**Background**

A factory operator moves parts between halls with driven tractors and wants to free the drivers. It needs an outdoor autonomous transport vehicle that follows fixed routes across the yard, carrying goods itself or pulling the existing trailers. A person must still be able to take over and drive it. About 50 vehicles a year are planned.

**Goals**

- Carry 300 kg, or tow 1,500 kg on the level.
- Climb ramps of 6.8 degrees, up to 30 m long, with 300 kg aboard.
- Reach 19 km/h with a driver.
- Offer a load area at least 0.95 m wide and 0.55 m deep with the driver aboard, no higher than 0.8 m.
- Shelter the driver from rain and sun.
- Return to work within ten minutes when its energy is used up. Routes enter halls, so no exhaust.

**Constraints**

- At most 2.6 m long, 1.25 m wide and 2.1 m high; at most 550 kg unladen.
- Turn within a radius of 4 m, measured at the outermost corner.
- Trailer eyes take a 25 mm pin, 330 mm above the ground.
- Sense people and obstacles ahead and around. If the front touches someone, it must respond at no more than 200 N.
- A protective stop must work without the computer, and halt the vehicle and a full trailer from 19 km/h within 5 s.
- Stay put on the ramp without power, yet allow a dead vehicle to be pushed away.
- A driver must be able to steer and brake with the power off.
- Work in rain, from -10 to 40 °C.
- Build cost aim: EUR 30,000 a vehicle, with at most EUR 50,000 for all tooling.

# The design

**Ramp against trailer**

I start with the pull. I aim for 483 kg unladen. With 300 kg aboard, the 6.8 degree ramp asks 783 × 9.81 × sin 6.8° = 910 N, and rolling at 2 % adds 150 N: 1,060 N. A 1,500 kg trailer on the level asks only (483 + 1,500) × 9.81 × 0.02 = 390 N. So the ramp sizes the drive, and the trailer sizes the brakes.

On 530 mm tyres, 1,060 N is 281 N m at the axle, and 19 km/h is 190 rpm. A 48 V, 5 kW brushed motor gives 16 N m at 3,000 rpm and 50 N m at peak, so I need about 16:1. In a single stage, an 18-tooth pinion would want a 292-tooth wheel, 756 mm across at module 2.5. That is larger than the tyre. Two stages, 17:68 and 18:73, make 16.2:1 and fit between the wheels. After losses they give 245 N m steadily and 770 N m at peak. The ramp therefore overloads the motor by about 15 %. At 1 m/s, 30 s of some 1.2 kW lost warm its 26 kg by only about 3 K, and a thermistor cuts the current back if someone tries longer.

The motor lies parallel to the axle and above it. A bought bevel differential shares the torque. At peak each half shaft carries 385 N m. In the thinnest neck that passes this on, 22 mm, that is 16 × 385,000 / (π × 22³) = 184 N/mm², which heat-treated 42CrMo4 bears. But the shaft also carries its wheel, 65 mm outside the bearing: laden, at least 2,200 × 65 × 32 / (π × 25³) = 93 N/mm² of bending at every turn, before bumps and notches. Its fatigue life has to be worked out. A spring-applied brake on the motor's tail holds 25 × 16.2 / 0.265 = 1,530 N at the tyres against 910 N. A cable to a handle under the seat releases it, so that a dead vehicle can be pushed.

**Keeping the wheels upright in a narrow front**

The yard is rough, so all wheels are sprung. At the rear the whole axle swings on trailing arms 255 mm long. The dampers sit 85 mm behind the axle, with springs of 40 N/mm. The payload adds about 1,310 N a wheel, or 980 N at the damper, so they go in 25 mm of their 64.

In front there is room for arms of only 160 mm. They swing 16 degrees up, and a single arm would tilt the tyre by as much. A link of equal length, 100 mm below, keeps the wheel upright and costs each tyre about 6 mm of sideways scrub.

The driver must be able to steer without power, which rules out steering by wire alone. I keep a column, a bought rack and tie rods, and let a 600 W gear motor turn the column through a 2:1 spur pair. It delivers 31 N m. At 27 mm of rack a turn that is 2π × 31 / 0.027 = 7.2 kN before losses. Turning both front wheels at a standstill, with 1.4 kN on each, a grip of 0.8 and the tyres 90 mm outside their kingpins, needs about 2 × 0.8 × 1,400 × 90 / 80 = 2.5 kN, and more at full lock, where the steering arms stand slanted. The motor has no brake, so a hand can always turn the wheel.

**Braking for two tonnes**

Four 220 mm discs with hydraulic calipers brake with 41 N a bar on each axle. The pedal works a tandem master cylinder. A gear motor pulls the same pedal through a steel cable, and since a cable only pulls, a foot can always press further. A limiter holds the rear axle to 22 bar, so that on dry ground the front locks first. At 50 bar I have 2,050 + 900 = 2,950 N. With driver and trailer, 2,060 kg, that is 1.43 m/s², or 3.7 s from 19 km/h.

Stop buttons, bumper switches and key lie in series in both channels of a safety relay. It drops the traction contactor and orders the brake by wire, with no help from the computer. Steering stays alive for 4 s, until the holding brake falls in.

**A roof that leaves the deck free**

The frame is welded mostly from S235 box tube, 40 × 60 and 40 × 40 mm with 3 mm walls. If two of the four bed bearers take the whole 2,950 N at the deck's edge, each sees 1,475 × 230 / 5,100 = 67 N/mm².

Roof posts at the four corners would stand in the way of loading from the sides. I use two posts of 50 × 30 mm, one behind the other and right of centre, ahead of the deck. They carry a fabric canopy on zinc-plated tubes, and above it a lidar that sees all round. The driver sits on the left, with 975 mm from seat to cloth. The price is a mast that can sway sideways. How far, and what its feet bear, is still to be calculated; if it is too much, the posts need a wider section.

Most of the electrics stand on an aluminium wall beside the mast, under a cover on the right. The 48 V, 105 Ah pack slides out on the left on acetal runners. Charging a fixed pack would take far longer than ten minutes, so the pack is exchanged. Guide pins centre a floating socket, and two ramped latches press the pack on rubber buffers, not on its contacts.

**The front that people meet**

A scanner looks out of a recess in the nose, and two short-range lidars look out of the front corners, past the recess's cheeks. Below them a hollow HDPE bumper slides 20 mm on two pins. Each spring is compressed by 14 mm at about 5.4 N/mm, so the bumper moves at roughly 150 N. Three of its four guide holes are slots, so that a blow on one corner doesn't jam it.

**What 50 a year allows**

The tooling budget settles the processes. Steel moulds for panels as large as the nose and fenders would use it up, so these are vacuum formed in ABS and trimmed on a router. That asks for draft, generous radii and laps that hide the trimmed edges. The bumper is rotationally moulded. Frame parts are sawn tube and laser-cut plate. The gear case is milled from two aluminium blocks, because 100 halves a year don't repay a casting die. The drive's gears are hobbed in 16MnCr5 and case hardened. The suspension's bush seats are reamed, and the axle tubes' bearing seats ground, after welding. Motors, rack, calipers, dampers, wheels and sensors are bought.

**Cables and the order of building**

Traction current runs in 35 mm² through fuse and contactor, with slack at the axle for its travel. The front brake hoses are clipped up to the kingpin, so that steering bends them and doesn't pull them. Cables to the mast leave the cabinet downward, so that rain drips off.

The frame is welded and coated first. The gear shafts get their bearings on the bench, are meshed, and go together into the warmed right half of the case, because the wheels overlap their neighbours' bearings. Then come the electrics in the frame, bumper, brakes, steering, front suspension and rear axle, then road wheels, the mast with its cabinet, the panels, the battery pack, the load bed and last the hitch pin. In service the plastic panels come off by their shoulder screws, the outer ones first.

**Check against the brief**

- 300 kg up 6.8 degrees: met for 30 m, above the motor's steady rating. Towing 1,500 kg: met on the level; I don't claim it on ramps. On one, such a train pulls back with 1,983 × 9.81 × sin 6.8° = 2,300 N, more than the holding brake's 1,530 N, so a sensor under the hitch looks for the pin, and with the pin in, the computer takes no route with a ramp. A broken lead counts as a pin, and without a trailer the pin has to be drawn. A plate on the bulkhead forbids ramps to a driver with a trailer.
- 19 km/h: met by calculation, at 3,085 motor rpm, where the level takes about 3 of its 16 N m.
- Load area: met, 1,100 × 630 mm behind the seat, 704 mm high. The seat pad takes up part of the deck in front of it.
- Shelter for the driver: missed so far. The roof covers the seat and the steering wheel; slanting rain and low sun get in at the front and sides. A front screen with wiper and visor, and roll-down side curtains with tinted windows, must close these. Their fixings and the wind load on the mast have to be worked out. Since the screen will cut the driver off from both stop buttons on the cowl, a third sits on the bulkhead, beside the key.
- Size: met, 2,275 × 1,105 × 1,885 mm with the wheels straight. At full lock the front tyres stand out at both sides, to about 1,230 mm overall, which leaves little of the 1.25 m. Mass: to be tested; against the 483 kg I aim for, a rough sum comes to about 500 kg, and the screen and curtains add to it, so the first vehicle gets weighed with them.
- Turning: met, about 3.5 m at the bumper's corner. The wheels reach only some 27 and 30 degrees, nearly parallel, so the tyres scrub in tight bends.
- Trailer pin: met, 24.6 mm for the 25 mm eye, at 330 mm.
- Sensing all round: missed, since no scanner on board is safety-rated; the one that is lacking stands under the next point. What the others see is to be tested: the recess narrows the nose scanner's view to about 150 degrees.
- Touch at 200 N: to be tested. The bumper starts to move at a calculated 150 N and must trip its switches within (200 − 150) / 10.8 = 4.6 mm, since its springs reach about 370 N at the end of the 20 mm. Stopping from 19 km/h takes nearly 10 m, so the bumper is only the last resort. Without a driver, a second, safety-rated scanner for outdoor use must therefore stop the vehicle before contact, set low enough to see someone lying down, and with a safety relay of its own that closes again once the way is clear. It costs more, and its place under the nose and the speed that its reach allows have to be worked out.
- Stop within 5 s: 3.7 s plus the pressure's rise, to be tested. In rain, 5 s need a grip of 1,983 × 5.28 / (5 × 483 × 9.81) = 0.44; a lower speed for slipperier ground has to be set. If the 48 V fail, the holding brake and rolling alone take at least 1,983 × 5.28 / (1,530 + 390) = 5.5 s: missed. The brake's gear motor needs a backup supply.
- Holding on the ramp and pushing when dead: met, 1,530 N against 910 N, and about 95 N to roll it on the level, plus the drive's drag.
- Steering and braking by hand and foot: met in layout, effort to be tested.
- Ten minutes to return to work: to be tested. The pack weighs 47 kg, so a lift trolley, not drawn yet, goes with the vehicles, its top set level with the runners at each exchange: 304 mm above the ground on an empty vehicle, about 14 mm lower under 300 kg.
- No exhaust: met. Rain and temperature: to be tested.
- Cost: not costed, so neither the EUR 30,000 a vehicle nor the EUR 50,000 for tooling is shown; both sums must be drawn up before release. Formed panels, sawn tube, milled cases and bought running gear serve it.

I haven't yet put the safety scanner with its relay, the screen and curtains, or the brake's backup supply into the model that follows. All three hold up its release.

design.py (build123d, millimetres) builds the pieces and their assembly, and ends with product, the parts list, where each made piece names the folder of its shop programs. Its other words: bodies: what moves as one, the first standing still; joins: how the copies of a body hold; joints: a tree, each at 0 in the pose drawn; stops: copies that meet at the end of a range; loops: pins that close a linkage; couples: gears, screws, belts and cables; followers: pushed along until they touch; rolls: how it runs on the floor; springs: their two ends; cables: drawn only; order: each copy with the way it comes from, and how far; show: about six seconds of the product at work; along: threaded on before the wire is fixed; bends: pressed aside as the other moves; carries: the load of its use; yearly: how many are made in a year; spec: the ratings, loads, sizes and flows of such a product; drives: what moves each axis; tools: tool points with their payload; tolerances: datums, sizes and fits that matter, by piece. Part 1 of 7:

FILE: design.py
import math
from functools import cache
from typing import NamedTuple

from build123d import *

# x points to the vehicle's left, y to its rear. Frame and body pieces are drawn from the vehicle's datum, the left one of a pair.

X, Y, Z, HERE = Vector(1, 0, 0), Vector(0, 1, 0), Vector(0, 0, 1), Location()
SIDES = (1, -1)  # left, right
UPWARD = (Align.CENTER, Align.CENTER, Align.MIN)
CUT = Mode.SUBTRACT
PITCH = {3: 0.5, 4: 0.7, 5: 0.8, 6: 1, 8: 1.25, 10: 1.5, 12: 1.75, 14: 1.5, 16: 2, 20: 1.5}
CLEARANCE = {3: 3.2, 4: 4.5, 5: 5.5, 6: 6.6, 8: 9, 10: 11, 12: 12.3}

# ---------------------------------------------------------------- sizes
LENGTH, WIDTH, HEIGHT = 2275, 1105, 1885
FRONT_Y, REAR_Y, AXLE_Z, FRONT_TRACK, TRACK = 80, 1405, 265, 890, 950
SIDE_X, PANEL_T = 546, 3  # inner face of the side panels
STEERED = 10

# Frame: box tubes as (width, height, wall)
RAIL, POST, BRACE, MAST, TUBE_R, VENT = (40, 60, 3), (40, 40, 3), (30, 30, 2.5), (50, 30, 3), 4, 4.5
RAIL_TOP, FRONT_RAIL_X, MAIN_RAIL_X = 295, 90, 300
NOSE_Y, FRONT_MEMBER_Y, MID_MEMBER_Y, PIVOT_MEMBER_Y, TAIL_Y = -265, 420, 755, 1090, 1710
UPRIGHT_YS, UPPER_RAIL_Z = (795, PIVOT_MEMBER_Y, TAIL_Y), 627
TOWER_TOP, DASH_Y, DASH_Z, BULKHEAD_Y, PLATE_T = 635, 245, 760, 265, 5
BULKHEAD_BACK = BULKHEAD_Y + PLATE_T
BED_FRONT, BED_REAR, BED_HALF, BED_Z, DECK_T, MAT_T = 772, 1750, 550, 677, 2.5, 4
BED_BEARER_YS = (BED_FRONT + 20, PIVOT_MEMBER_Y, REAR_Y, BED_REAR - 20)
BED_UNDER, DECK_Z = BED_Z - 20, BED_Z + 20
SILL_END, FLOOR_T, TOE_FOOT, TOE_TOP, TOE_HALF, BULKHEAD_FOOT = 850, 2.5, (392, RAIL_TOP), (BULKHEAD_Y, 560), 280, 590  # the toe board leaves the tyres room at full lock and bump
WHEEL_WELL = [(BULKHEAD_Y + 1, BULKHEAD_FOOT - 2), (FRONT_MEMBER_Y - 22.5, 430), (FRONT_MEMBER_Y - 22.5, RAIL_TOP - 20)]
FLOOR_Z = RAIL_TOP + FLOOR_T
HITCH_Z, HITCH_PIN_D, HITCH_PIN_Y, HITCH_T = 330, 25, 1778, 10
HITCH_SENSOR = Vector(0, TAIL_Y + 10, 283)  # on its bracket's rear face; it looks at the pin's foot, 3 away, where no trailer eye comes between
PIVOT_LUG_T, PIVOT_LUG_H, DAMPER_LUG_T, DAMPER_LUG_H, EYE_W, SIDE_PLAY = 8, 40, 5, 30, 24, 0.2
BUSH_D, BUSH_L, BUSH_FLANGE = 23, 20, 1.5
INNER_SLEEVE = (19.95, 12.4)  # outside and bore; a pivot's bolt clamps it between the lugs, and leaves the bushes free
PIVOT_SHIM = (12.5, 30, 1)  # one at each end of a sleeve, picked from 0.2 to 2 thick to fill what welding and paint leave between the lugs

# Wheel ends, along the outward axis from the tyre's middle: 13 x 4.00B wheels on 4 x 100
TYRE_R, TYRE_HALF, WHEEL_FACE, WHEEL_T, STUD_PCD, VENTS = 265, 77.5, 40, 5, 100, 10
STUD_HOLE, STUD_PITCH, NUT_SEAT_Z, NUT_CONE = 12.5, 1.5, 46, (18.6, 60)  # knurled studs M12 x 1.5; the cone seats' mouth and angle
CARRIER_Z, CARRIER_T, HUB_FLANGE, HUB_NUT_Z = -58, 12, (23, 35), 42
DISC_R, DISC_Z, FRONT_BEARING_ZS = 110, (-8, -2), (-28, 27)
# Turned pieces: (diameter, from, to) in turn along their axis
FRONT_HUB = [(66, -28, HUB_FLANGE[0]), (130, *HUB_FLANGE), (59.8, HUB_FLANGE[1], 46)]
WHEEL_SEAT = 51.98  # for 6205 bearings
FRONT_HUB_BORE = [(WHEEL_SEAT, -28, -13), (46, -13, 27), (WHEEL_SEAT, 27, 46)]
HUB_SPLINE, HUB_SPLINE_Z, HUB_RIM_Z = (0.5, 47), 2, 48  # involute: module and teeth
REAR_HUB = [(33, CARRIER_Z, -44), (48, -44, HUB_FLANGE[0]), (130, *HUB_FLANGE), (59.8, HUB_FLANGE[1], HUB_RIM_Z)]
REAR_HUB_BORE = [(25, CARRIER_Z, HUB_SPLINE_Z), (HUB_SPLINE[0] * (HUB_SPLINE[1] - 2), HUB_SPLINE_Z, HUB_NUT_Z), (46, HUB_NUT_Z, HUB_RIM_Z)]
HUB_WASHER, SPLIT_PIN_D = (21, 34, 3), 4  # ISO 7092 and ISO 1234, with a DIN 935 castle nut
CASTLE_Z = HUB_NUT_Z + HUB_WASHER[2]
AXLE_THREAD, SPLIT_PIN_Z = [(17.5, HUB_NUT_Z - 1, CASTLE_Z), (20, CASTLE_Z, CASTLE_Z + 25)], CASTLE_Z + 20
STUB_AXLE = [(24.8, CARRIER_Z, CARRIER_Z + CARRIER_T), (33, CARRIER_Z + CARRIER_T, FRONT_BEARING_ZS[0]), (24.99, FRONT_BEARING_ZS[0], HUB_NUT_Z - 1), *AXLE_THREAD]
HUB_SPACER, HUB_SPACER_BORE = [(32, -13, 27)], [(25.2, -13, 27)]

# Front suspension and steering
ARM_PIVOT_X, KINGPIN_X, ARM_BAR, KINGPIN_BLOCK, LUG_T = 150, 355, (-170, 20), 80, 16
# The arm and the link under it are equal and parallel: the wheel rises upright, and its track changes by 6 at most
ARM_L, LINK_DROP, LINK_Y, KINGPIN_CARRIER_Y, BOSS_EYE_D, LINK_MEMBER_T = 160, 100, -23, -10, 48, 12
ARM_END_X = ARM_PIVOT_X + ARM_L
ARM_PLATE_X = ARM_END_X - PIVOT_LUG_H - LUG_T
CASTER, KINGPIN_RISE = 3, 1
KNUCKLE_GAP = KINGPIN_BLOCK / 2 + BUSH_FLANGE + SIDE_PLAY + PIVOT_SHIM[2]
# The inner balls hang level with the arms' pivots, so that a bump doesn't steer
STEERING_ARM, INNER_BALL, TIE_ROD_START, TIE_ROD_AF, RACK_TRAVEL, RACK_PER_DEGREE = (20, 80), (168, 63), 42, 19, 38, 0.075
BALL_D, BALL_NECK, BALL_THREAD, BALL_REACH = 22, 14, 16, 37
FRONT_SWING, FRONT_DAMPER_X, DAMPER_L, SPRING_SEAT = (-9.9, 16.1), 230, 302, 61
# The rack passes under and behind its pinion: a turn to the left moves it, and the arms behind the kingpins, to the right
PINION_AT, RAKE, RACK_OFFSET, WHEEL_S, STEERING_WHEEL_D = (160, 170, 340), 36, 17.2, 862, 390
GEARBOX_S, COLUMN_D, COLUMN_FOOT, COLUMN_TOP, TUBE_SPAN, TUBE_SEAT = 400, 20, 325, 835, (464, 780), 38.2
# A telescopic shaft with two universal joints takes up what welding leaves between the rack and the column
LOWER_SHAFT, YOKE_D, YOKE_DEPTH = (45, 355), 32, 30
STEER_MODULE, STEER_TEETH, STEER_FACE = 2, (24, 48), (404, 418)
STEER_CENTRES = STEER_MODULE * sum(STEER_TEETH) / 2
STEER_CAVITY, STEER_ROOF, STEER_BOSS, STEER_RADII, STEER_WALL, STEER_SEAT = 434, 444, 470, (64, 49), 11, (41.98, 12)
COLUMN_TUBE_D, COLUMN_TUBE_BORE, COLUMN_FLANGE, COLUMN_FLANGE_T, FLANGE_SCREW_AT = 38, 34, (58, 88, 10), 8, (18, 33)
TORQUE_SENSOR_S, TORQUE_LEAD_S, LEAD_HOLE = (450, TUBE_SPAN[0]), 457, 6
COLUMN_PINS, CROSS_PIN_D, PINION_STUB, PINION_SEAT, PINION_WASHER = (62, 340, 426), 6, 14, (14, 410, 433), (5.3, 15, 1.2)
PIN_SEAT = 5.97  # each cross pin is tight in one of the two pieces that it joins
WHEEL_SPLINE, WHEEL_SPLINE_FACE, WHEEL_RELIEF = (0.8, 23), (COLUMN_TOP - 22, COLUMN_TOP), (16, COLUMN_TOP - 32, COLUMN_TOP - 22)  # involute: module and teeth
COLUMN_SHAFT = [(19.98, COLUMN_FOOT, STEER_FACE[0]), (20.01, STEER_FACE[0], STEER_CAVITY + STEER_SEAT[1]), (19.98, STEER_CAVITY + STEER_SEAT[1], WHEEL_RELIEF[1]), WHEEL_RELIEF]
COLUMN_GEAR, COLUMN_GEAR_BORE = [(STEER_MODULE * (STEER_TEETH[1] + 2), *STEER_FACE), (34, STEER_FACE[1], 432), (26, 432, STEER_CAVITY)], [(COLUMN_D, STEER_FACE[0], STEER_CAVITY)]
STEER_PINION, STEER_PINION_BORE = [(STEER_MODULE * (STEER_TEETH[0] + 2), *STEER_FACE), (30, STEER_FACE[1], PINION_SEAT[2])], [(20, STEER_FACE[0], PINION_SEAT[1]), PINION_SEAT]
COLUMN_BUSH_SEAT, WHEEL_HUB_S = [(34.4, TUBE_SPAN[1] - 22, TUBE_SPAN[1])], TUBE_SPAN[1] + 6
WHEEL_HUB_AF, WHEEL_HUB_TOP, WHEEL_CAP_D, WHEEL_CAP_S = 36, COLUMN_TOP + 6, 25, WHEEL_S + 12
COLUMN_BUSH, COLUMN_BUSH_BORE = [(34.49, TUBE_SPAN[1] - 20, TUBE_SPAN[1]), (38, TUBE_SPAN[1], WHEEL_HUB_S - 0.5)], [(20.2, TUBE_SPAN[1] - 20, WHEEL_HUB_S - 0.5)]

# Rear axle, along x from its middle
SWING_ARM, SWING_RANGE, REAR_DAMPER_BACK, TRAILING_T = 255, (-2.7, 10.8), 85, 8
BACKLASH, HELIX, STAGE_1, STAGE_2 = 0.1, 15, (2, 17, 68), (2.5, 18, 73)  # each stage: normal module, pinion, wheel
INPUT_FACE, FIRST_WHEEL_FACE, COUNTER_FACE, FINAL_FACE = (10, 34), (12, 32), (-38, -8), (-36, -10)
COUNTER_BEARING, INPUT_BEARING = 150, 78  # directions from the axle and from the countershaft
CASE_HALF, CASE_ROOM, CASE_RADII, CASE_WALL, CASE_RIM, CASE_RIM_T = 70, 43, (110, 86, 86), 8, 18, 10
DIFF_D, DIFF_SEAT, SHAFT_SEAT, SEAL_Z, PILOT_Z, MOTOR_PILOT = 84, (67.98, 15), (46.98, 14), 59, 66, 100
SEAT_SLIP, GEAR_SHIM_T, END_FLOAT = 0.04, 0.5, 0.2  # the outer rings slide in the Left case, where a picked shim leaves each shaft its end float
DOWEL_D, DOWEL_SLOT, SLOT_BAND = 8, (9, 8.06), 0.02  # in the Left case the second dowel has a slot that points at the first: length, width, and plus or minus on each flank
TUBE_END, TUBE_D, FLANGE_D, FLANGE_T, FLANGE_PCD = TRACK / 2 + CARRIER_Z, 60, 116, 10, 94
FACED_T, CASE_SCREWS = 11, 14  # the inner flange is faced, and the bearing's seat ground, after welding
MOTOR_D, MOTOR_TAIL, MOTOR_PCD = 170, 290, 146
BRAKE_D, BRAKE_PCD, BRAKE_TAIL, BRAKE_HUB = 165, 145, MOTOR_TAIL + 66.3, (30, MOTOR_TAIL + 0.15, MOTOR_TAIL + 30)
# The encoder reads a magnet whose carrier is screwed into the motor shaft's centre hole, M6 to DIN 332 D
ENCODER_RECESS, MAGNET_GAP, MAGNET_AF, MAGNET_H, MAGNET_STUD, CENTRE_HOLE_L = 6, 1.5, 17, 8, (6, 10), 16
ARMATURE_END = BRAKE_TAIL + ENCODER_RECESS - MAGNET_GAP - MAGNET_H
# The holding brake's hand release: a lever on the brake, and a pull handle under the seat
RELEASE_PIVOT, RELEASE_ARM, RELEASE_SWING, RELEASE_PULL, RELEASE_AT = MOTOR_TAIL + 45, 130, 8, 18, (250, 610)
pitch_d = lambda module, teeth, helix=HELIX: module * teeth / math.cos(math.radians(helix))
tip_d = lambda module, teeth: pitch_d(module, teeth) + 2 * module
polar = lambda radius, angle: Vector(radius, 0, 0).rotate(Axis.Z, angle)
COUNTER_AT = polar(pitch_d(STAGE_2[0], sum(STAGE_2[1:])) / 2, COUNTER_BEARING)
INPUT_AT = COUNTER_AT + polar(pitch_d(STAGE_1[0], sum(STAGE_1[1:])) / 2, INPUT_BEARING)
OIL_PORTS, PORT_D = [(80, 14), (0, -88), (INPUT_AT.X, INPUT_AT.Y + 58)], 14  # filler, drain, breather; filled to the filler, the First wheel dips 20
INPUT_SHAFT = [(20.01, -57, -CASE_ROOM), (26, -CASE_ROOM, INPUT_FACE[0]), (tip_d(*STAGE_1[:2]), *INPUT_FACE), (26, INPUT_FACE[1], CASE_ROOM), (20.01, CASE_ROOM, 69), (18.98, 69, 110)]
COUNTERSHAFT = [(20.01, -57, -CASE_ROOM), (27, -CASE_ROOM, COUNTER_FACE[0]), (tip_d(*STAGE_2[:2]), *COUNTER_FACE), (34, COUNTER_FACE[1], FIRST_WHEEL_FACE[0]), (25.05, FIRST_WHEEL_FACE[0], CASE_ROOM), (20.01, CASE_ROOM, 57)]
FIRST_WHEEL, FIRST_WHEEL_BORE = [(tip_d(*STAGE_1[::2]), *FIRST_WHEEL_FACE)], [(25, *FIRST_WHEEL_FACE)]
FINAL_WHEEL, FINAL_WHEEL_BORE = [(tip_d(*STAGE_2[::2]), *FINAL_FACE)], [(DIFF_D, *FINAL_FACE)]
SPLINE, SPLINE_FACE, SPLINE_RELIEF = (0.5, 48), (14, 36), (22.5, 36, 46)  # involute: module and teeth
HUB_SPLINE_FACE = (TRACK / 2 + HUB_SPLINE_Z, TRACK / 2 + HUB_NUT_Z - 1)
HUB_RELIEF = (22, HUB_SPLINE_FACE[0] - 10, HUB_SPLINE_FACE[0])
SEAL_TRACK, BEARING_JOURNAL = (24.98, SPLINE_RELIEF[2], 75), (25.01, TUBE_END - 15, TUBE_END)  # h8 for the lip seal, k6 for the 6205
UNDERCUT = (1, 0.2, 2.5, 15)  # DIN 509 E, at the shoulders of both: radius, depth, length and the angle of its run-out
HALF_SHAFT = [(24.98, *SPLINE_FACE), SPLINE_RELIEF, SEAL_TRACK, (32, SEAL_TRACK[2], BEARING_JOURNAL[1]), BEARING_JOURNAL, (24.98, TUBE_END, HUB_RELIEF[1]), HUB_RELIEF,
              (HUB_SPLINE[0] * (HUB_SPLINE[1] + 2), *HUB_SPLINE_FACE), *[(d, a + TRACK / 2, b + TRACK / 2) for d, a, b in AXLE_THREAD]]
AXLE_TUBE, AXLE_TUBE_BORE = [(TUBE_D, PILOT_Z, TUBE_END)], [(48, PILOT_Z, TUBE_END - 15), (WHEEL_SEAT, TUBE_END - 15, TUBE_END)]
PIVOT_SLEEVE, PIVOT_SLEEVE_BORE = [(34, -32, 32)], [(BUSH_D, -32, 32)]
# DIN 6885 keys: width, height, length, the shaft's diameter, their middle along it
COUNTER_KEY, INPUT_KEY, PINION_KEY = (8, 7, 20, 25, 24), (6, 6, 28, 19, 90), (5, 5, 18, PINION_SEAT[0], 422)
BRAKE_KEY = (8, 7, 25, BRAKE_HUB[0], MOTOR_TAIL + 15)

# Pedals
PEDAL_AT, PEDAL_SWING, PUSH_Z, PUSH_Y, PULL_AT, PAD_X = Vector(0, BULKHEAD_BACK + DAMPER_LUG_H, 730), 20, 655, 325, Vector(0, 338, 604), 45
# The push rod swivels in the piston, and stays within 3 degrees of its line; its clevis is set so that the pedal's tail has this play
PUSH_BALL, CLEVIS_AT, CLEVIS_PIN_D, CLEVIS_W, CLEVIS_L, CLEVIS_SHANK, PEDAL_PLAY = Vector(0, BULKHEAD_Y - 30, PUSH_Z), Vector(0, 340, 660), 10, 20, 40, 18, 1.5
RESERVOIR_AT, RESERVOIR, FEED_XS, FEED_Z, INLET_YS = Vector(200, BULKHEAD_BACK, 790), (70, 50, 80), (188, 212), 803, (215, 185)
LIMITER_AT, LIMITER_H = Vector(0, PIVOT_MEMBER_Y, RAIL_TOP - RAIL[1]), 20
ACTUATOR_AT, ACTUATOR_FACE, ACTUATOR_L, ACTUATOR_PLATE_T, ACTUATOR_PLATE_TOP = Vector(0, 165, 568), -26, 180, 8, 632
LEVER_R, LEVER_LEAN, LEVER_SWING, LEVER_FACES, LEVER_HUB_R, LEVER_KEY = 40, 35, 70, (-11, 5), 20, (6, 6, 22, 20, -3)
PEDAL_BOSS, PEDAL_BOSS_BORE = [(28, -EYE_W / 2, EYE_W / 2)], [(20.05, -EYE_W / 2, EYE_W / 2)]
CABLE_PIN, CABLE_X = [(8, -13, 0), (10, 0, 10), (16, 10, 17)], 9  # ISO 7379 shoulder screws, for the eyes of the pull cable
ACCELERATOR_X, TREADLE_SWING = -78, 16  # in the middle of the 155 between mast and brake pedal

# Bumper
BUMPER_PLAN = [(250, -467, 1200), (505, -412, 62), (530, -310, 12), (440, -310, 30), (380, -341, 60)]
BUMPER_Z, BUMPER_CHAMFERS, BUMPER_WALL, BUMPER_BOLT_XS, BUMPER_BOLT_Y = (190, 330), ((10, 20), (22, 38)), 4, (90, 260), -392
BUMPER_VENT, BUMPER_PLUG_D = Vector(330, -380, BUMPER_Z[1]), 13
BEAM_Y, BEAM_T, GUIDE_X, BUMPER_TRAVEL, SWITCH_X, BUFFER_X = -334, 6, 170, 20, 130, 215
# Each guide pin runs in two plates. One has a round hole and three have slots, so that a corner gives way without jamming
GUIDE_YS, GUIDE_HOLE, GUIDE_SLOT, GUIDE_WAY = (NOSE_Y - 20 - PLATE_T, NOSE_Y + 20), 20.6, 28, 30
GUIDE_PIN = [(20, 0, (shank := GUIDE_YS[1] + PLATE_T - BEAM_Y)), (32, shank, shank + 6)]
BUMPER_SPRING = (2.8, 32, 4, 58)  # wire, outside, active coils, free length
HITCH_PIN, HITCH_CLIP_Z, HITCH_CLIP_D = [(20, -85, -56), (HITCH_PIN_D - 0.4, -56, 0), (40, 0, 14)], -62, 4

# Mast and canopy
MAST_X, MAST_YS, MAST_FOOT_T, MAST_TOP, HEAD_END = -185, (FRONT_MEMBER_Y, MID_MEMBER_Y), 10, 1575, 1110
MAST_BOLTS, SLEEVE_D = [(MAST_X + x, y) for y in MAST_YS for x in (-48, 48)], 18  # sleeves keep the bolts from crushing the frame
# Arms, pipes and bows leave the room over the seat free: there the driver has 975 up to the cloth
CROSS_PLATE_Z, ARM_YS, LIDAR_Y, ARM_Z, PIPE_D, PIPE_SPAN, BOW_D, BOW_YS = (1210, 1282), (580, 990), 854, 1650, 28, (505, 1295), 16, (560, 790, 1240)
PIPE_Z, BOW_Z, RISER_T, SADDLE_T, SADDLE_PITCH, SADDLE_PLATE_T = 1645, 1701, 4, 2, 60, 8
SADDLE_GAP = 0.5  # under a saddle's ears, so that its screws draw it tight on the pipe
ARM_SPAN, STALK_FOOT = (MAST_X - RAIL[0] / 2, -67), 1625  # a saddle sits on each end of both arms; the lidar's own arm passes under the left pipe
PIPE_XS = [end + s * (SADDLE_PLATE_T + PIPE_D / 2) for end, s in zip(ARM_SPAN[::-1], SIDES)]
ROOF_Z, FABRIC_T, FOLD_R, BOW_R, BOW_LEG = BOW_Z + BOW_D / 2 + 1, 1, 10, 48, 112
# Half the roof: x, y of each corner, the height of the hem there, and the fold of the edge that follows it. The cloth is taut
ROOF = [(335, 505, 1645, 60), (378, 548, 1584, 52), (378, 1260, 1566, 62), (300, 1313, 1574, 78)]
VALANCE_FOLD, LIDAR_D, LIDAR_H, LIDAR_PLATE_T, LIDAR_LEAD, STALK_D = 70, 103, 72, 6, 34, 30
CAMERA_AT = Vector(0, BOW_YS[2] + BOW_D / 2 + 3, 1560)
HORN_AT, HORN_MOUTH, HORN_FOOT, LAMP_AT, LAMP_SHELF = Vector(MAST_X, 170, 1497), (222, 168), Vector(MAST_X, 305, 1408), Vector(-249, 340, 1362), 1312
CLAMP_XS, CLAMP_Z, STRAP_YS, STRAP_T = (MAST_X - 30, MAST_X + 40), LAMP_SHELF - 20, (700, 1030, 1190), 1.2
STALK_PIN, STALK_PIN_AT = (4, 10), Vector(10.5, LIDAR_Y, STALK_FOOT)  # it keeps the lidar's heading

# Cabinet, battery and electrics
WALL_X, WALL_T, CABINET_TOP, CABINET_FOOT, CABINET_WAY = MAST_X - 25, 5, 1021, 556, (-0.8, -0.3, 0.5)
CABINET_KNEE, CABINET_TOP_X, CABINET_CROWN = 704, 463, ((850, 4), (500, 0), (150, 4))
CABINET_EDGE = [(-549, 768, CABINET_FOOT, 0), (-549, 379, CABINET_FOOT, 0), (-549, 332, 702, 100), (-492, 252, 912, 6), (-476, 236, 936, 6), (-214, 235, 940, 0),
                (-214, 251, CABINET_TOP - 2, 6), (-214, 618, CABINET_TOP, 0), (-468, 618, 1012, 15), (-549, 768, 702, 0)]
# The seal on the cover's front edge: pairs of points, on that edge and on the fender or cowl that its lip lies on
COVER_SEAL = [((-547.5, 378, 562), (-547.5, 371.5, 560)), ((-547, 333, 700), (-547.5, 327, 697.5)), ((-538, 320, 736), (-536.5, 315, 733.5)), ((-524.5, 303.5, 779.5), (-522, 299, 777)),
              ((-513.5, 288, 819.5), (-507, 285, 816)), ((-501.5, 271, 864.5), (-489, 267, 858.5)), ((-495, 262.5, 886.5), (-480, 258.5, 879.5)), ((-489, 255, 910.5), (-468.5, 258, 903)),
              ((-481.5, 241, 929), (-460.5, 247, 918.5)), ((-473, 238, 933.5), (-459.5, 245.5, 920)), ((-463, 237.5, 934), (-457.5, 243, 921.5)), ((-454.5, 237.5, 934), (-453, 240, 926)),
              ((-446.5, 237.5, 934.5), (-446.5, 238.5, 929)), ((-438, 237.5, 934.5), (-438, 238, 930.5)), ((-224, 238, 936), (-224, 238, 930.5))]
BATTERY_X, BATTERY_Y, BATTERY_Z, TRAY_T, LOCK_Z = 40, (823, 1062), 558, 3, 585
TRAY_Z, BATTERY_MID = RAIL_TOP + TRAY_T, sum(BATTERY_Y) / 2
# The pack slides on two runners, with 1 of play to the tray's walls; two pointed pins centre the floating socket before its contacts meet
RUNNER, RUNNER_X, RUNNER_YS, BATTERY_PLAY = (490, 30, 6), 290, (BATTERY_Y[0] + 30, BATTERY_Y[1] - 30), 1
CONTACTS, LEAD_PINS = ([Vector(BATTERY_X, BATTERY_MID + s * y, TRAY_Z + 40) for s in SIDES] for y in (16, 38))
# The latches press it on two rubber buffers, whose nuts set them 3 either way; the socket stands back, and takes none of that load
SOCKET_GAP, BUFFER, BUFFER_SQUEEZE, BUFFER_AT, BATTERY_STOP_X, BATTERY_STOP_T = 4, (25, 15, 23), 1, (97, 25), 13, 6
SOCKET_X = BATTERY_X - SOCKET_GAP
HATCH_T, LOCK_YS, GRIP, GRIP_Z = 6, (BATTERY_MID - 62, BATTERY_MID + 62), (130, 64, 14), 470
HATCH_X = SIDE_X + PANEL_T - HATCH_T
ARCH_AT, ARCH_R, PANEL_SEAM, TAIL_FOOT = (1410, 300), 283, 1280, 440
FLAP_T, STRIP_T, FLAP_PITCH, FLAP_XS, FLAP_ZS = 4, 2, 70, (460, 467.5), (246, TAIL_FOOT + 16)  # the mud flaps' screws: front, rear
FAN_AT, FAN, FAN_PITCH, TIE_ZS = (650, 770), (80, 30), 71.5, (1100, 1180, 1345)
BOARD, BOARD_HOLES, BOARD_AT, STANDOFF_H = (100, 70, 1.6), (92, 62), (350, 925), 10
SEAT_AT, POD_AT, STOP_AT, START_AT = Vector(170, 950, DECK_Z + DECK_T + MAT_T), (282, 165), (290, 205), ((262, 150), (292, 128))
SEAT_T, BUTTON_BRACKET, BUTTON_SLOT = 30, (84, 4, 178, 875), 34  # the bracket's width, thickness, front edge and foot

# Front body: half a cage of (x, y, z, blend) from the centre line round to the rear; its corners are rounded off
WALL, COWL_WALL, LAP = 3, 2.8, 3.5  # the fenders and the fascia lie over the nose and the cowl
COWL_INSET = LAP + WALL - COWL_WALL
# The plastic panels hang on shoulder screws, which bottom on the frame and press them through a rubber washer; their holes leave 2 all round,
# for the stays' welds and for heat. Foam tape in the laps isn't drawn
SHOULDER_D, PANEL_HOLE, CUSHION, CUSHION_ROOM, CORNER_INSET = 8, 12, (16, 2), 1.5, 8.5
LOCATING_HOLES = (SHOULDER_D + 0.5, PANEL_HOLE)  # the left one locates the fascia, and the nose
BODY_REAR, BODY_FOOT = 640, 150
TOP_Z, TOP_RISE = 918, 0.07  # the top at y = 0, and its rise to the rear
CAGE = [
    [(0, -459, BODY_FOOT, 8), (122, -435, BODY_FOOT, 8), (505, -176, BODY_FOOT, 90), (547, 110, BODY_FOOT, 130), (549, 285, BODY_FOOT, 30), (549, BODY_REAR, BODY_FOOT, 0)],
    [(0, -368, 672, 8), (224, -332, 672, 8), (478, -160, 684, 90), (540, 110, 698, 130), (549, 285, 708, 30), (549, BODY_REAR, 716, 0)],
    [(0, -242, 699, 110), (231, -200, 699, 50), (372, -120, 706, 80), (506, 140, 719, 120), (538, 300, 733, 30), (543, BODY_REAR, 742, 0)],
    *[[(x, y, TOP_Z + TOP_RISE * y, blend) for x, y, blend in row] for row in (
        [(0, -152, 100), (210, -118, 40), (300, -58, 55), (440, 165, 110), (474, 310, 30), (484, BODY_REAR, 0)],
        [(0, -102, 90), (190, -72, 35), (264, -22, 45), (394, 184, 100), (424, 315, 30), (434, BODY_REAR, 0)])],
]
CAGE_BLENDS = [0, 10, 13, 20, 0]  # at the foot, shoulder, waist, top edge and crown
# Each panel is formed and trimmed along one direction. Outlines are (x, y, z, corner radius) on the left side.
FENDER_WAY, NOSE_WAY, COWL_WAY, FASCIA_WAY = (0.76, -0.46, 0.46), (0, -0.985, 0.174), (0, -0.42, 0.9), (0, -0.87, 0.5)
FENDER_EDGE = [(162, -394, 350, 0), (224, -331, 670, 20), (233, -196, 700, 20), (286, -76, 874, 60), (400, 85, 884, 400), (478, 252, 892, 0), (511, 288, 810, 300),
               (546, 324, 708, 150), (549, 373, 553, 200), (549, 441, 294, 0), (549, 388, 294, 0), (546, 246, 617, 35), (530, 50, 610, 500), (448, -186, 596, 200),
               (330, -264, 586, 300), (224, -336, 566, 50), (188, -376, 350, 0)]
NOSE_EDGE = [(0, -420, 350, 0), (180, -377, 350, 0), (212, -347, 482, 0), (246, -313, 668, 0), (250, -160, 702, 0), (0, -203, 702, 0)]
COWL_EDGE = [(130, -185, 760, 6), (130, -216, 705, 0), (252, -176, 705, 0), (330, -60, 842, 20), (412, 78, 862, 200), (484, 262, 868, 0), (452, 262, 928, 0)]
FASCIA_EDGE = [(0, -233, 706, 0), (146, -216, 706, 8), (168, -130, 905, 0), (172, -70, 913, 10)]
LAMP_SLOT = [(122, -205, 717, 5), (122, -194, 747, 5)]
HEADLAMP_X, HEADLAMP_Y, HEADLAMP_Z, LAMP_PLATE_Y = 60, -160, 731, FRONT_Y - 20 - PLATE_T
RECESS_Z, RECESS_MOUTH, RECESS_FLOOR, RECESS_Y, RECESS_BLEND, SCANNER_WINDOW = 483, (330, 104), (180, 64), (-400, -342), 5, (88, 52)
FRONT_PLATE_Y, WING_X, WING_ANGLE, WING_L = NOSE_Y - 23, 119, 34, 160
CORNER_EDGE = [(-9, -120), (103, -120), (146, 83), (146, 140), (22, 140), (-11, 0)]  # about the fender's front screw; flat but for its dimple
CORNER_DIMPLE, CORNER_WINDOW, CORNER_LIDAR_AT, CORNER_SCREW_AT = (76, 7, 98, 68, 12), (58, 46), (64, 8), (118, 122)
FASCIA_SCREW, FENDER_TOP_SCREW, FENDER_FRONT_SCREW, COWL_SCREW, INDICATOR = (139, -189, 767), (307, -76, 859), (198, -361, 482), (FRONT_RAIL_X, 130, 927), (424, -198, 634)
STAY_D, STAY_SAG = 16, 0.3  # where the cowl is curved, a stay's flat end meets it with its rim


# ---------------------------------------------------------------- features
def facing(at, way, x=None):
    """The place at a point whose z points that way."""
    way = Vector(way).normalized()
    x = Vector(x or (Y if abs(way.X) > 0.9 else X))
    return Plane(at, x_dir=x - way * x.dot(way), z_dir=way).location


def side_plane(x):
    return Plane.YZ.offset(x)


def front_plane(y):
    """Sketches in x and z; what is extruded from it grows forward."""
    return Plane.XZ.offset(-y)


def flat(z):
    return Plane.XY.offset(z)


def outline(points):
    """A face from (u, v) or (u, v, corner radius) points."""
    with BuildSketch(mode=Mode.PRIVATE) as sketch:
        Polygon(*[tuple(p)[:2] for p in points], align=None)
        for u, v, radius in (p for p in points if isinstance(p, tuple) and len(p) > 2 and p[2]):
            fillet(sketch.vertices().sort_by_distance((u, v, 0))[0], radius)
    face = sketch.sketch_local.face()
    return face if face.normal_at().Z > 0 else -face


def rounded_box(w, h, radius, at=(0, 0)):
    return outline([(Vector(at).X + u * w / 2, Vector(at).Y + v * h / 2, radius) for u, v in ((-1, -1), (1, -1), (1, 1), (-1, 1))])


def disc(d, at=(0, 0)):
    return Face(Wire.make_circle(d / 2, Plane(at)))


def belt(circles):
    """The face inside a string drawn round (centre, radius) circles, given anticlockwise."""
    circles, runs = [(Vector(c), r) for c, r in circles], []
    for (a, ra), (b, rb) in zip(circles, circles[1:] + circles[:1]):
        out = (b - a).normalized().rotate(Axis.Z, -math.degrees(math.acos((ra - rb) / (b - a).length)))
        runs.append((a + out * ra, b + out * rb))
    arcs = [Edge.make_tangent_arc(end, (end - start).normalized(), following[0]) for (start, end), following in zip(runs, runs[1:] + runs[:1])]
    return Face(Wire([edge for run, arc in zip(runs, arcs) for edge in (Edge.make_line(*run), arc)]))


def prism(face, plane, height, mode=Mode.ADD):
    extrude(plane * (face if isinstance(face, Face) else outline(face)), height, dir=plane.z_dir, mode=mode)


def block(x, y, z, radius=0, mode=Mode.ADD):
    """A box between (from, to) on each axis, with its upright edges rounded."""
    prism(rounded_box(abs(x[1] - x[0]), abs(y[1] - y[0]), radius, (sum(x) / 2, sum(y) / 2)), flat(min(z)), abs(z[1] - z[0]), mode)


def rods(points, way, d, length, mode=Mode.ADD):
    with Locations(*[facing(p, way) for p in points]):
        Cylinder(d / 2, length, align=UPWARD, mode=mode)


def spun(profile, mode=Mode.ADD):
    """Revolves (r, z) points about z."""
    revolve(Plane.XZ * outline(profile), Axis.Z, mode=mode)


def contour(steps, inside=False, lead=0.5, square=()):
    """The (r, z) line of (diameter, from, to) steps, with a lead-in chamfer on each free edge."""
    way, points = -1 if inside else 1, []
    for k, (d, a, b) in enumerate(steps):
        before, after = ((a, b) not in square and (not 0 <= n < len(steps) or steps[n][1:] not in square and way * (d - steps[n][0]) > 3 * lead) for n in (k - 1, k + 1))
        points += [(d / 2 - way * lead, a), (d / 2, a + lead)] if before else [(d / 2, a)]
        points += [(d / 2, b - lead), (d / 2 - way * lead, b)] if after else [(d / 2, b)]
    return points


def turned(steps, bore=None):
    spun(contour(steps) + (contour(bore, True) if bore else [(0, steps[0][1]), (0, steps[-1][2])])[::-1])


def circle_of(count, diameter, start=0, about=(0, 0), z=0):
    return [Vector(*tuple(about)[:2], z) + polar(diameter / 2, start + 360 * k / count) for k in range(count)]


def tube(start, way, length, section, mitres=(0, 0), vent=True):
    """A sawn box tube; a mitre leans the cut toward its width."""
    w, h, wall = section
    plane = Plane(facing(start, way))
    hollow = rounded_box(w, h, TUBE_R).cut(rounded_box(w - 2 * wall, h - 2 * wall, max(TUBE_R - wall, 0))).face()
    extra = w * any(mitres)
    prism(hollow, plane.offset(-extra), length + 2 * extra)
    for angle, at, keep in zip(mitres, (0, length), (Keep.TOP, Keep.BOTTOM)):
        if extra:
            split(bisect_by=Plane(plane.location * Pos(0, 0, at) * Rot(0, -angle, 0)), keep=keep)
    if vent:
        rods([plane.from_local_coords((0, 0, length * 0.45))], plane.y_dir * (-1 if plane.y_dir.Z > 0 else 1), VENT, h, CUT)


def folded(path, t, radius):
    """The section of a sheet that is folded along a path, with its thickness to the left."""
    points = [Vector(p) for p in path]
    ways = [(b - a).normalized() for a, b in zip(points, points[1:])]
    near, far = [], []
    for p, a, b in zip(points, ways[:1] + ways, ways + ways[-1:]):
        turn, q = a.cross(b).Z, p + Z.cross(a + b) * (t / (1 + a.dot(b)))
        near.append((p.X, p.Y, (radius + t * (turn > 0)) * (abs(turn) > 1e-6)))
        far.append((q.X, q.Y, (radius + t * (turn < 0)) * (abs(turn) > 1e-6)))
    return outline(near + far[::-1])


def flap(a, b, normal, t, angle, radius, corners):
    """Folds a sheet's edge a-b away from its outer normal; corners outline the flap beyond the bend as (along, out)."""
    a, b = Vector(a), Vector(b)
    along = (b - a).normalized()
    hinge = Axis(a - normal * (radius + t), along)
    revolve(Face(Wire.make_polygon([a, b, b - normal * t, a - normal * t])), hinge, angle)
    leaf = Face(Wire.make_polygon([a + along * u + along.cross(normal) * v for u, v in corners]))
    add(Solid.extrude(leaf, -normal * t).rotate(hinge, angle))


def teeth(module, count, face, helix=0, socket=False):
    """A wheel of involute teeth between two heights, or the socket that takes it; half way up, one points along x."""
    slant = math.cos(math.radians(helix))
    r, pressure = module * count / slant / 2, math.atan(math.tan(math.radians(20)) / slant)
    base, backlash = r * math.cos(pressure), 0 if socket else BACKLASH
    root, tip = (r - module, r + 1.2 * module) if socket else (r - 1.25 * module, r + module)
    involute = lambda a: math.tan(a) - a
    half = lambda at: math.degrees((math.pi / 2 - backlash * count / 2 / r) / count + involute(pressure) - involute(math.acos(min(base / at, 1))))
    radii = [max(base, root) + (tip - max(base, root)) * k / 4 for k in range(5)]
    edges = []
    for middle in (360 * k / count for k in range(count)):
        up, down = ([polar(at, middle + s * half(at)) for at in radii] for s in (-1, 1))
        feet = [polar(root, middle + s * half(radii[0])) for s in (-1, 1)]
        edges += [Edge.make_spline(up), Edge.make_three_point_arc(up[-1], polar(tip, middle), down[-1]), Edge.make_spline(down[::-1]), Edge.make_line(feet[1], polar(root, middle + 360 / count - half(radii[0])))]
        edges += [Edge.make_line(foot, flank[0]) for foot, flank in zip(feet, (up, down)) if base > root]
    width = face[1] - face[0]
    twist = math.degrees(width * math.tan(math.radians(helix)) / r)
    section = Rot(0, 0, -twist / 2) * Face(Wire(edges))
    add(Pos(0, 0, face[0]) * (Solid.extrude_linear_with_rotation(section, (0, 0, 0), (0, 0, width), twist) if helix else Solid.extrude(section, Z * width)), clean=False, mode=CUT if socket else Mode.ADD)


def toothed(steps, bore, module, count, face, helix=0):
    """A turned piece, one of whose steps is a gear."""
    teeth(module, count, face, helix)
    if len(steps) > 1:
        spun([(0, steps[0][1]), *contour([(module * (count - 4), a, b) if (a, b) == face else (d, a, b) for d, a, b in steps], square=[face]), (0, steps[-1][2])])
    if bore:
        spun([(0, bore[0][1]), *contour(bore, True), (0, bore[-1][2])], CUT)


def splined(steps, splines):
    """A turned shaft with an involute spline, (module, teeth), on each of these faces."""
    for face, spline in splines.items():
        teeth(*spline, face)
    cores = {face: module * (count - 4) for face, (module, count) in splines.items()}
    spun([(0, steps[0][1]), *contour([(cores.get((a, b), d), a, b) for d, a, b in steps], square=splines), (0, steps[-1][2])])


def in_mesh(direction, mate_teeth, own_teeth):
    """How far a gear is turned to mesh with one that has a tooth along x, and from which it lies in that direction."""
    return direction + 180 - (180 - direction * mate_teeth) / own_teeth


def key_seat(key, mode=CUT):
    """A key in its shaft, on the +y side; subtracted, the keyway."""
    w, h, length, d, middle = key
    depth = h / 2 + 0.5
    prism(belt([((0, middle + s * (length - w) / 2), w / 2) for s in SIDES]), front_plane(d / 2 - depth + h), h, mode)


def hub_keyway(key, span):
    w, h, _, d, _ = key
    block((-w / 2, w / 2), (0, d / 2 + h / 2 - 0.2), span, mode=CUT)


# ---------------------------------------------------------------- the front body
def spans(points, blends):
    """A polyline with its corners rounded, as the control points of straight and curved spans in turn."""
    out, start = [], points[0]
    for before, corner, after, blend in zip(points, points[1:], points[2:], blends[1:]):
        a, b = (corner + (p - corner) * min(blend / (p - corner).length, 0.48) for p in (before, after))
        out += [[start, a], [a, corner, b]]
        start = b
    return out + [[start, points[-1]]]


@cache
def front_body(inset=0, runs_on=None):
    """The front body as one solid, so far inside its outer face. The "shelf" or the "wall" above it may run on past the waist."""
    rows = [[(-x, y, z, b) for x, y, z, b in row[:0:-1]] + row for row in CAGE]
    rings = [[p for k, span in enumerate(spans([Vector(v[:3]) for v in row], [v[3] for v in row])) for p in span[bool(k):]] for row in rows]
    if runs_on:
        moved, start, share = {"shelf": ((2, 3, 4), 1, 0.6), "wall": ((0, 1, 2), 3, 0.25)}[runs_on]
        shifts = [(waist - p) * share for waist, p in zip(rings[2], rings[start])]
        rings = [[p + Vector(s.X, s.Y, s.Z * (0 < k < 3)) for p, s in zip(ring, shifts)] if k in moved else ring for k, ring in enumerate(rings)]
    net = [[p for k, span in enumerate(spans(column, CAGE_BLENDS)) for p in span[bool(k):]] for column in zip(*rings)]

    def inward(i, j):
        across = [(net[b][j] - net[a][j]).normalized() for a, b in ((i - 1, i), (i, i + 1)) if a >= 0 and b < len(net)]
        upward = [(net[i][b] - net[i][a]).normalized() for a, b in ((j - 1, j), (j, j + 1)) if a >= 0 and b < len(net[0])]
        normals = [v.cross(u).normalized() for u in across for v in upward]
        mean = sum(normals, Vector()).normalized()
        way = mean * (len(normals) / sum(n.dot(mean) for n in normals))
        return Vector(way.X, way.Y * (0 < i < len(net) - 1), way.Z * (j > 0))

    net = [[p + inward(i, j) * inset for j, p in enumerate(column)] for i, column in enumerate(net)]
    for column in net:
        for p in column[-3:]:
            p.Z = TOP_Z + TOP_RISE * p.Y - inset
    cuts = lambda count: [(a, a + n) for start in range(0, count, 3) for a, n in ((start, 2), (start + 1, 3)) if a + n <= count]
    curve = lambda points: [Edge.make_bezier(*points[a:b]) for a, b in cuts(len(points))]
    faces = [Face.make_bezier_surface([column[c:d] for column in net[a:b]]) for a, b in cuts(len(net)) for c, d in cuts(len(net[0]))]
    foot, crown = (Edge.make_line(net[0][j], net[-1][j]) for j in (0, -1))
    faces += [Face(Wire([*curve([column[j] for column in net]), line])) for j, line in ((0, foot), (-1, crown))]
    faces.append(Face(Wire([*curve(net[0]), crown, *curve(net[-1]), foot])))
    return Solid(Shell(faces)).fix()


def seen_along(way):
    return Plane((0, 0, 0), x_dir=Z.cross(Vector(way)), z_dir=way)


def flipped(points, side):
    return [(side * x, *rest) for x, *rest in points]


def both_sides(points):
    return points + [p for p in flipped(points, -1)[::-1] if p[0]]


def trim_line(way, points):
    """The outline through (x, y, z, radius) points, seen along a direction."""
    plane = seen_along(way)
    return plane * outline([(*tuple(plane.to_local_coords(Vector(p[:3])))[:2], p[3]) for p in points])


@cache
def on_body(near, inset=0):
    """The places on the left and right of the front body that are nearest a point, with z pointing out."""
    beside = lambda face: all(min(ends) - 30 < value < max(ends) + 30 for value, ends in zip(near, zip(*map(tuple, face.vertices()))))
    face = front_body().faces().filter_by(beside).sort_by(lambda face: face.distance_to(near))[0]
    at = face.closest_points(near)[0]
    out = face.normal_at(at)
    return [facing(flipped([at - out * inset], s)[0], flipped([out], s)[0], Z.cross(Vector(flipped([out], s)[0])) if out.Z < 0.9 else X) for s in SIDES]


# ---------------------------------------------------------------- places
def outward(at, side):
    """z along the axle toward that side, x to the rear."""
    return facing(at, X * side, Y)


def outer_ball(side, steer):
    return (FRONT_AXLE * Pos(side * KINGPIN_X, 0, 0) * Rot(0, 0, steer) * Pos(-side * STEERING_ARM[0], STEERING_ARM[1], KNUCKLE_GAP - BALL_REACH)).position


def inner_ball(side, shift):
    return (FRONT_AXLE * Pos(side * INNER_BALL[0] + shift, INNER_BALL[1], KNUCKLE_GAP - BALL_REACH)).position


def root_of(function, low, high):
    for _ in range(50):
        middle = (low + high) / 2
        low, high = (low, middle) if function(low) * function(middle) <= 0 else (middle, high)
    return low


COLUMN = Pos(PINION_AT) * Rot(-RAKE, 0, 0)
RACK_AT = (COLUMN * Pos(-PINION_AT[0], RACK_OFFSET, 0)).position
FRONT_AXLE = Pos(0, FRONT_Y, AXLE_Z + KINGPIN_RISE) * Rot(-CASTER, 0, 0)
UP_KINGPIN = Plane(FRONT_AXLE).z_dir
TIE_ROD = (outer_ball(1, 0) - inner_ball(1, 0)).length
RACK_SHIFT = root_of(lambda shift: (outer_ball(-1, STEERED) - inner_ball(-1, shift)).length - TIE_ROD, -RACK_TRAVEL, RACK_TRAVEL)
STEER = {-1: STEERED, 1: root_of(lambda steer: (outer_ball(1, steer) - inner_ball(1, RACK_SHIFT)).length - TIE_ROD, -40, 40)}
KINGPINS = [FRONT_AXLE * Pos(s * KINGPIN_X, 0, 0) * Rot(0, 0, STEER[s]) for s in SIDES]
TURNED_OVER = [HERE, Rot(0, 180, 0)]

ARMS = [Pos(0, FRONT_Y, AXLE_Z) * turn for turn in TURNED_OVER]
AXLES = [outward((0, REAR_Y, AXLE_Z), s) for s in SIDES]
AXLE = AXLES[0]
FRONT_WHEELS = [kingpin * outward((s * (FRONT_TRACK / 2 - KINGPIN_X), 0, 0), s) for kingpin, s in zip(KINGPINS, SIDES)]
REAR_WHEELS = [axle * Pos(0, 0, TRACK / 2) for axle in AXLES]
WHEELS = FRONT_WHEELS + REAR_WHEELS
INPUT = AXLE * Pos(INPUT_AT) * Rot(0, 0, in_mesh(INPUT_BEARING, STAGE_1[2], STAGE_1[1]))
MOTOR, COUNTER = AXLE * Pos(INPUT_AT), AXLE * Pos(COUNTER_AT)
DIFFERENTIAL = AXLE * Rot(0, 0, in_mesh(COUNTER_BEARING + 180, STAGE_2[1], STAGE_2[2]))
STEER_MOTOR = COLUMN * Pos(-STEER_CENTRES, 0, 0)
STEER_SHAFT = STEER_MOTOR * Rot(0, 0, in_mesh(180, STEER_TEETH[1], STEER_TEETH[0]) + 90)
TIE_ENDS = [facing(a, -UP_KINGPIN, b - a) for s in SIDES for ends in [(inner_ball(s, RACK_SHIFT), outer_ball(s, STEER[s]))] for a, b in (ends, ends[::-1])]
FRONT_EYE_Z, SWING_Y = AXLE_Z + 20 + DAMPER_LUG_H, REAR_Y - SWING_ARM
FRONT_DAMPER_LEAN = math.sqrt(DAMPER_L ** 2 - (TOWER_TOP - DAMPER_LUG_H - FRONT_EYE_Z) ** 2)
# Lower eye, upper eye and pin direction of the dampers: front left, front right, rear left, rear right
EYES = [(Vector(s * FRONT_DAMPER_X, FRONT_Y, FRONT_EYE_Z), Vector(s * (FRONT_DAMPER_X - FRONT_DAMPER_LEAN), FRONT_Y, TOWER_TOP - DAMPER_LUG_H), -Y) for s in SIDES]
EYES += [(low, low + Z * DAMPER_L, X) for s in SIDES for low in [Vector(s * MAIN_RAIL_X, REAR_Y + REAR_DAMPER_BACK, AXLE_Z)]]
DAMPERS = [facing(low, high - low, pin) for low, high, pin in EYES]
# Middle, direction and length of what turns in two bushes: front arms, kingpin blocks, trailing arms, the front arms' ends, the links' inner and outer ends
BUSHED = [(Vector(s * ARM_PIVOT_X, FRONT_Y + sum(ARM_BAR) / 2, AXLE_Z), Y, ARM_BAR[1] - ARM_BAR[0]) for s in SIDES]
BUSHED += [(kingpin.position, UP_KINGPIN, KINGPIN_BLOCK) for kingpin in KINGPINS]
BUSHED += [(Vector(s * MAIN_RAIL_X, SWING_Y, AXLE_Z), X * s, 2 * PIVOT_SLEEVE[0][2]) for s in SIDES]
BUSHED += [(Vector(s * x, FRONT_Y + LINK_Y, AXLE_Z - drop), Y, 2 * PIVOT_SLEEVE[0][2]) for x, drop in ((ARM_END_X, 0), (ARM_PIVOT_X, LINK_DROP), (ARM_END_X, LINK_DROP)) for s in SIDES]
HALF_TURNS = [HERE, Rot(0, 0, 180)]
SADDLES = [facing((x - s * PIPE_D / 2, y, PIPE_Z), X * s, Z) for s, x in zip(SIDES, PIPE_XS) for y in ARM_YS]
PUSH_ROD, PUSH_ROD_L = facing(PUSH_BALL, CLEVIS_AT - PUSH_BALL), (CLEVIS_AT - PUSH_BALL).length
RELEASE = facing((RELEASE_AT[0], UPRIGHT_YS[0] - 22, RELEASE_AT[1]), -Y)
SLEEVE_FEET = [Vector(x, y, RAIL_TOP - RAIL[1]) for x, y in MAST_BOLTS]
TOE_WAY = Vector(0, TOE_TOP[0] - TOE_FOOT[0], TOE_TOP[1] - TOE_FOOT[1]).normalized()
ACCELERATOR = facing(Vector(ACCELERATOR_X, *TOE_FOOT) + TOE_WAY * 125, TOE_WAY.cross(X), -X) * Pos(0, 0, FLOOR_T)
LEVER = facing(ACTUATOR_AT, X, Z.rotate(Axis.X, -LEVER_LEAN))
CORNERS = on_body(FENDER_FRONT_SCREW, CORNER_INSET)
WINGS = [facing((s * WING_X, FRONT_PLATE_Y, 0), (-Y).rotate(Axis.Z, s * WING_ANGLE), X.rotate(Axis.Z, s * WING_ANGLE)) for s in SIDES]
corner_point = lambda k, u, v: CORNERS[k] * Pos(SIDES[k] * u, v, 0)
CORNER_LIDARS = [wing * Pos(*tuple(Plane(wing).to_local_coords(corner_point(k, *CORNER_LIDAR_AT).position))[:2], 0) for k, wing in enumerate(WINGS)]
on_top = lambda x, y, lift=0: facing((x, y, TOP_Z + TOP_RISE * y - COWL_INSET), (0, -TOP_RISE, 1)) * Pos(0, 0, lift)
on_wall = lambda y, z: facing((WALL_X - WALL_T, y, z), -X, -Y)
on_tray = lambda x, y: Pos(x, y, TRAY_Z)
BOARD_PLACE, FAN_PLACE, LIDAR_PLACE = on_wall(*BOARD_AT), on_wall(*FAN_AT), Pos(0, LIDAR_Y, HEIGHT - LIDAR_H)
# Stays carry the front panels: where each meets its panel, and the face of the frame that it is welded to
STAYS = {"Fascia stay": (on_body(FASCIA_SCREW, LAP + WALL), [front_plane(LAMP_PLATE_Y)] * 2),
         "Fender stay": (on_body(FENDER_TOP_SCREW, LAP + WALL + STAY_SAG), [front_plane(LAMP_PLATE_Y)] * 2),
         "Cowl stay": (on_body(COWL_SCREW, LAP + WALL), [flat(TOWER_TOP + POST[1])] * 2),
         "Nose stay": ([corner * Pos(0, 0, -WALL) for corner in CORNERS], [Plane(wing) for wing in WINGS]),
         "Corner stay": ([corner_point(k, *CORNER_SCREW_AT) * Pos(0, 0, -WALL) for k in (0, 1)], [Plane(wing) for wing in WINGS])}
# Boxed electrics: size, places, cooling fins, plugs
UNITS = {"Computer": ((220, 150, 80), [on_wall(590, 630)], 12, 9), "Converter": ((170, 90, 55), [on_wall(600, 475)], 9, 13),
         "Buffer controller": ((60, 50, 45), [on_wall(482, 350)], 0, 4),
         "Buffer battery": ((150, 66, 96), [on_wall(628, 365)], 0, 1), "Junction box": ((200, 50, 40), [facing((0, FRONT_PLATE_Y + 3, 590), Y, -X)], 0, 9), "Ethernet switch": ((110, 60, 35), [on_wall(535, 775)], 0, 5),
         "Safety relay": ((120, 54, 60), [on_wall(530, 865)], 0, 10), "Radio unit": ((90, 50, 35), [on_wall(548, 945)], 0, 1), "Amplifier": ((90, 50, 35), [on_wall(430, 480)], 0, 3),
         "Servo driver": ((76, 100, 40), [on_wall(345, 665), on_wall(345, 805)], 5, 5), "Traction controller": ((180, 150, 75), [on_tray(-428, 975)], 9, 11),
         "Contactor": ((60, 60, 80), [on_tray(-180, 1020)], 0, 3), "Main fuse": ((90, 36, 40), [on_tray(-180, 900)], 0, 3),
         "Inertial unit": ((44, 30, 24), [facing((0, REAR_Y, BED_UNDER), -Z)], 0, 1), "Touch screen": ((180, 110, 26), [facing((-80, BULKHEAD_BACK, 855), Y, -X)], 0, 1)}
EAR, EAR_T, SOCKET_PITCH, ON_SHEET = 16, 5, 24, ["Junction box", "Traction controller", "Contactor", "Main fuse", "Inertial unit"]
ON_WALL = ["Computer", "Converter", "Buffer controller", "Buffer battery", "Ethernet switch", "Safety relay", "Radio unit", "Amplifier", "Servo driver"]
ON_PLATE = [name for name in UNITS if name not in ON_SHEET]
ears = lambda names: [place * Pos(s * (UNITS[name][0][0] + EAR) / 2, 0, EAR_T) for name in names for place in UNITS[name][1] for s in SIDES]


# ---------------------------------------------------------------- screws; those without a nylon-insert nut take thread locker
class Screws(NamedTuple):
    """Screws of one purpose: where their heads bear and the way they point, in each of the frames; grip is what they pass before their thread or nut."""
    kind: str
    d: int
    length: float
    grip: float
    way: Vector
    seats: list
    frames: list = [HERE]

    def heads(self):
        return [frame * facing(seat, -self.way) for frame in self.frames for seat in self.seats]

    def floors(self):
        return [head * Pos(0, 0, -self.grip) for head in self.heads()]

    def nuts(self):
        return [floor * Rot(180, 0, 0) for floor in self.floors()]


CAP, BUTTON, HEX, SUNK, SHOULDER, STUD = "ISO4762", "ISO7380", "ISO4017", "ISO10642", "flanged shoulder screw", "knurled wheel stud"
ORIGIN = [(0, 0, 0)]
mirrored = lambda *points: [p for s in SIDES for p in flipped(points, s)]
case_outline = lambda grown=0: belt([(at, r + grown) for at, r in zip((Vector(), INPUT_AT, COUNTER_AT), CASE_RADII)])
case_rim = lambda pitches: case_outline(CASE_RIM / 2).outer_wire() @ (pitches / CASE_SCREWS)
CASE_DOWELS = [case_rim(0.5), case_rim(0.5 + CASE_SCREWS / 2)]
ROUND_DOWELS = {1: CASE_DOWELS[:1], -1: CASE_DOWELS}
SLOT_PLACE = facing(CASE_DOWELS[1], Z, CASE_DOWELS[1] - CASE_DOWELS[0])
SKIN_X, EYE_SPAN = SIDE_X + PANEL_T, EYE_W + 2 * (SIDE_PLAY + DAMPER_LUG_T)
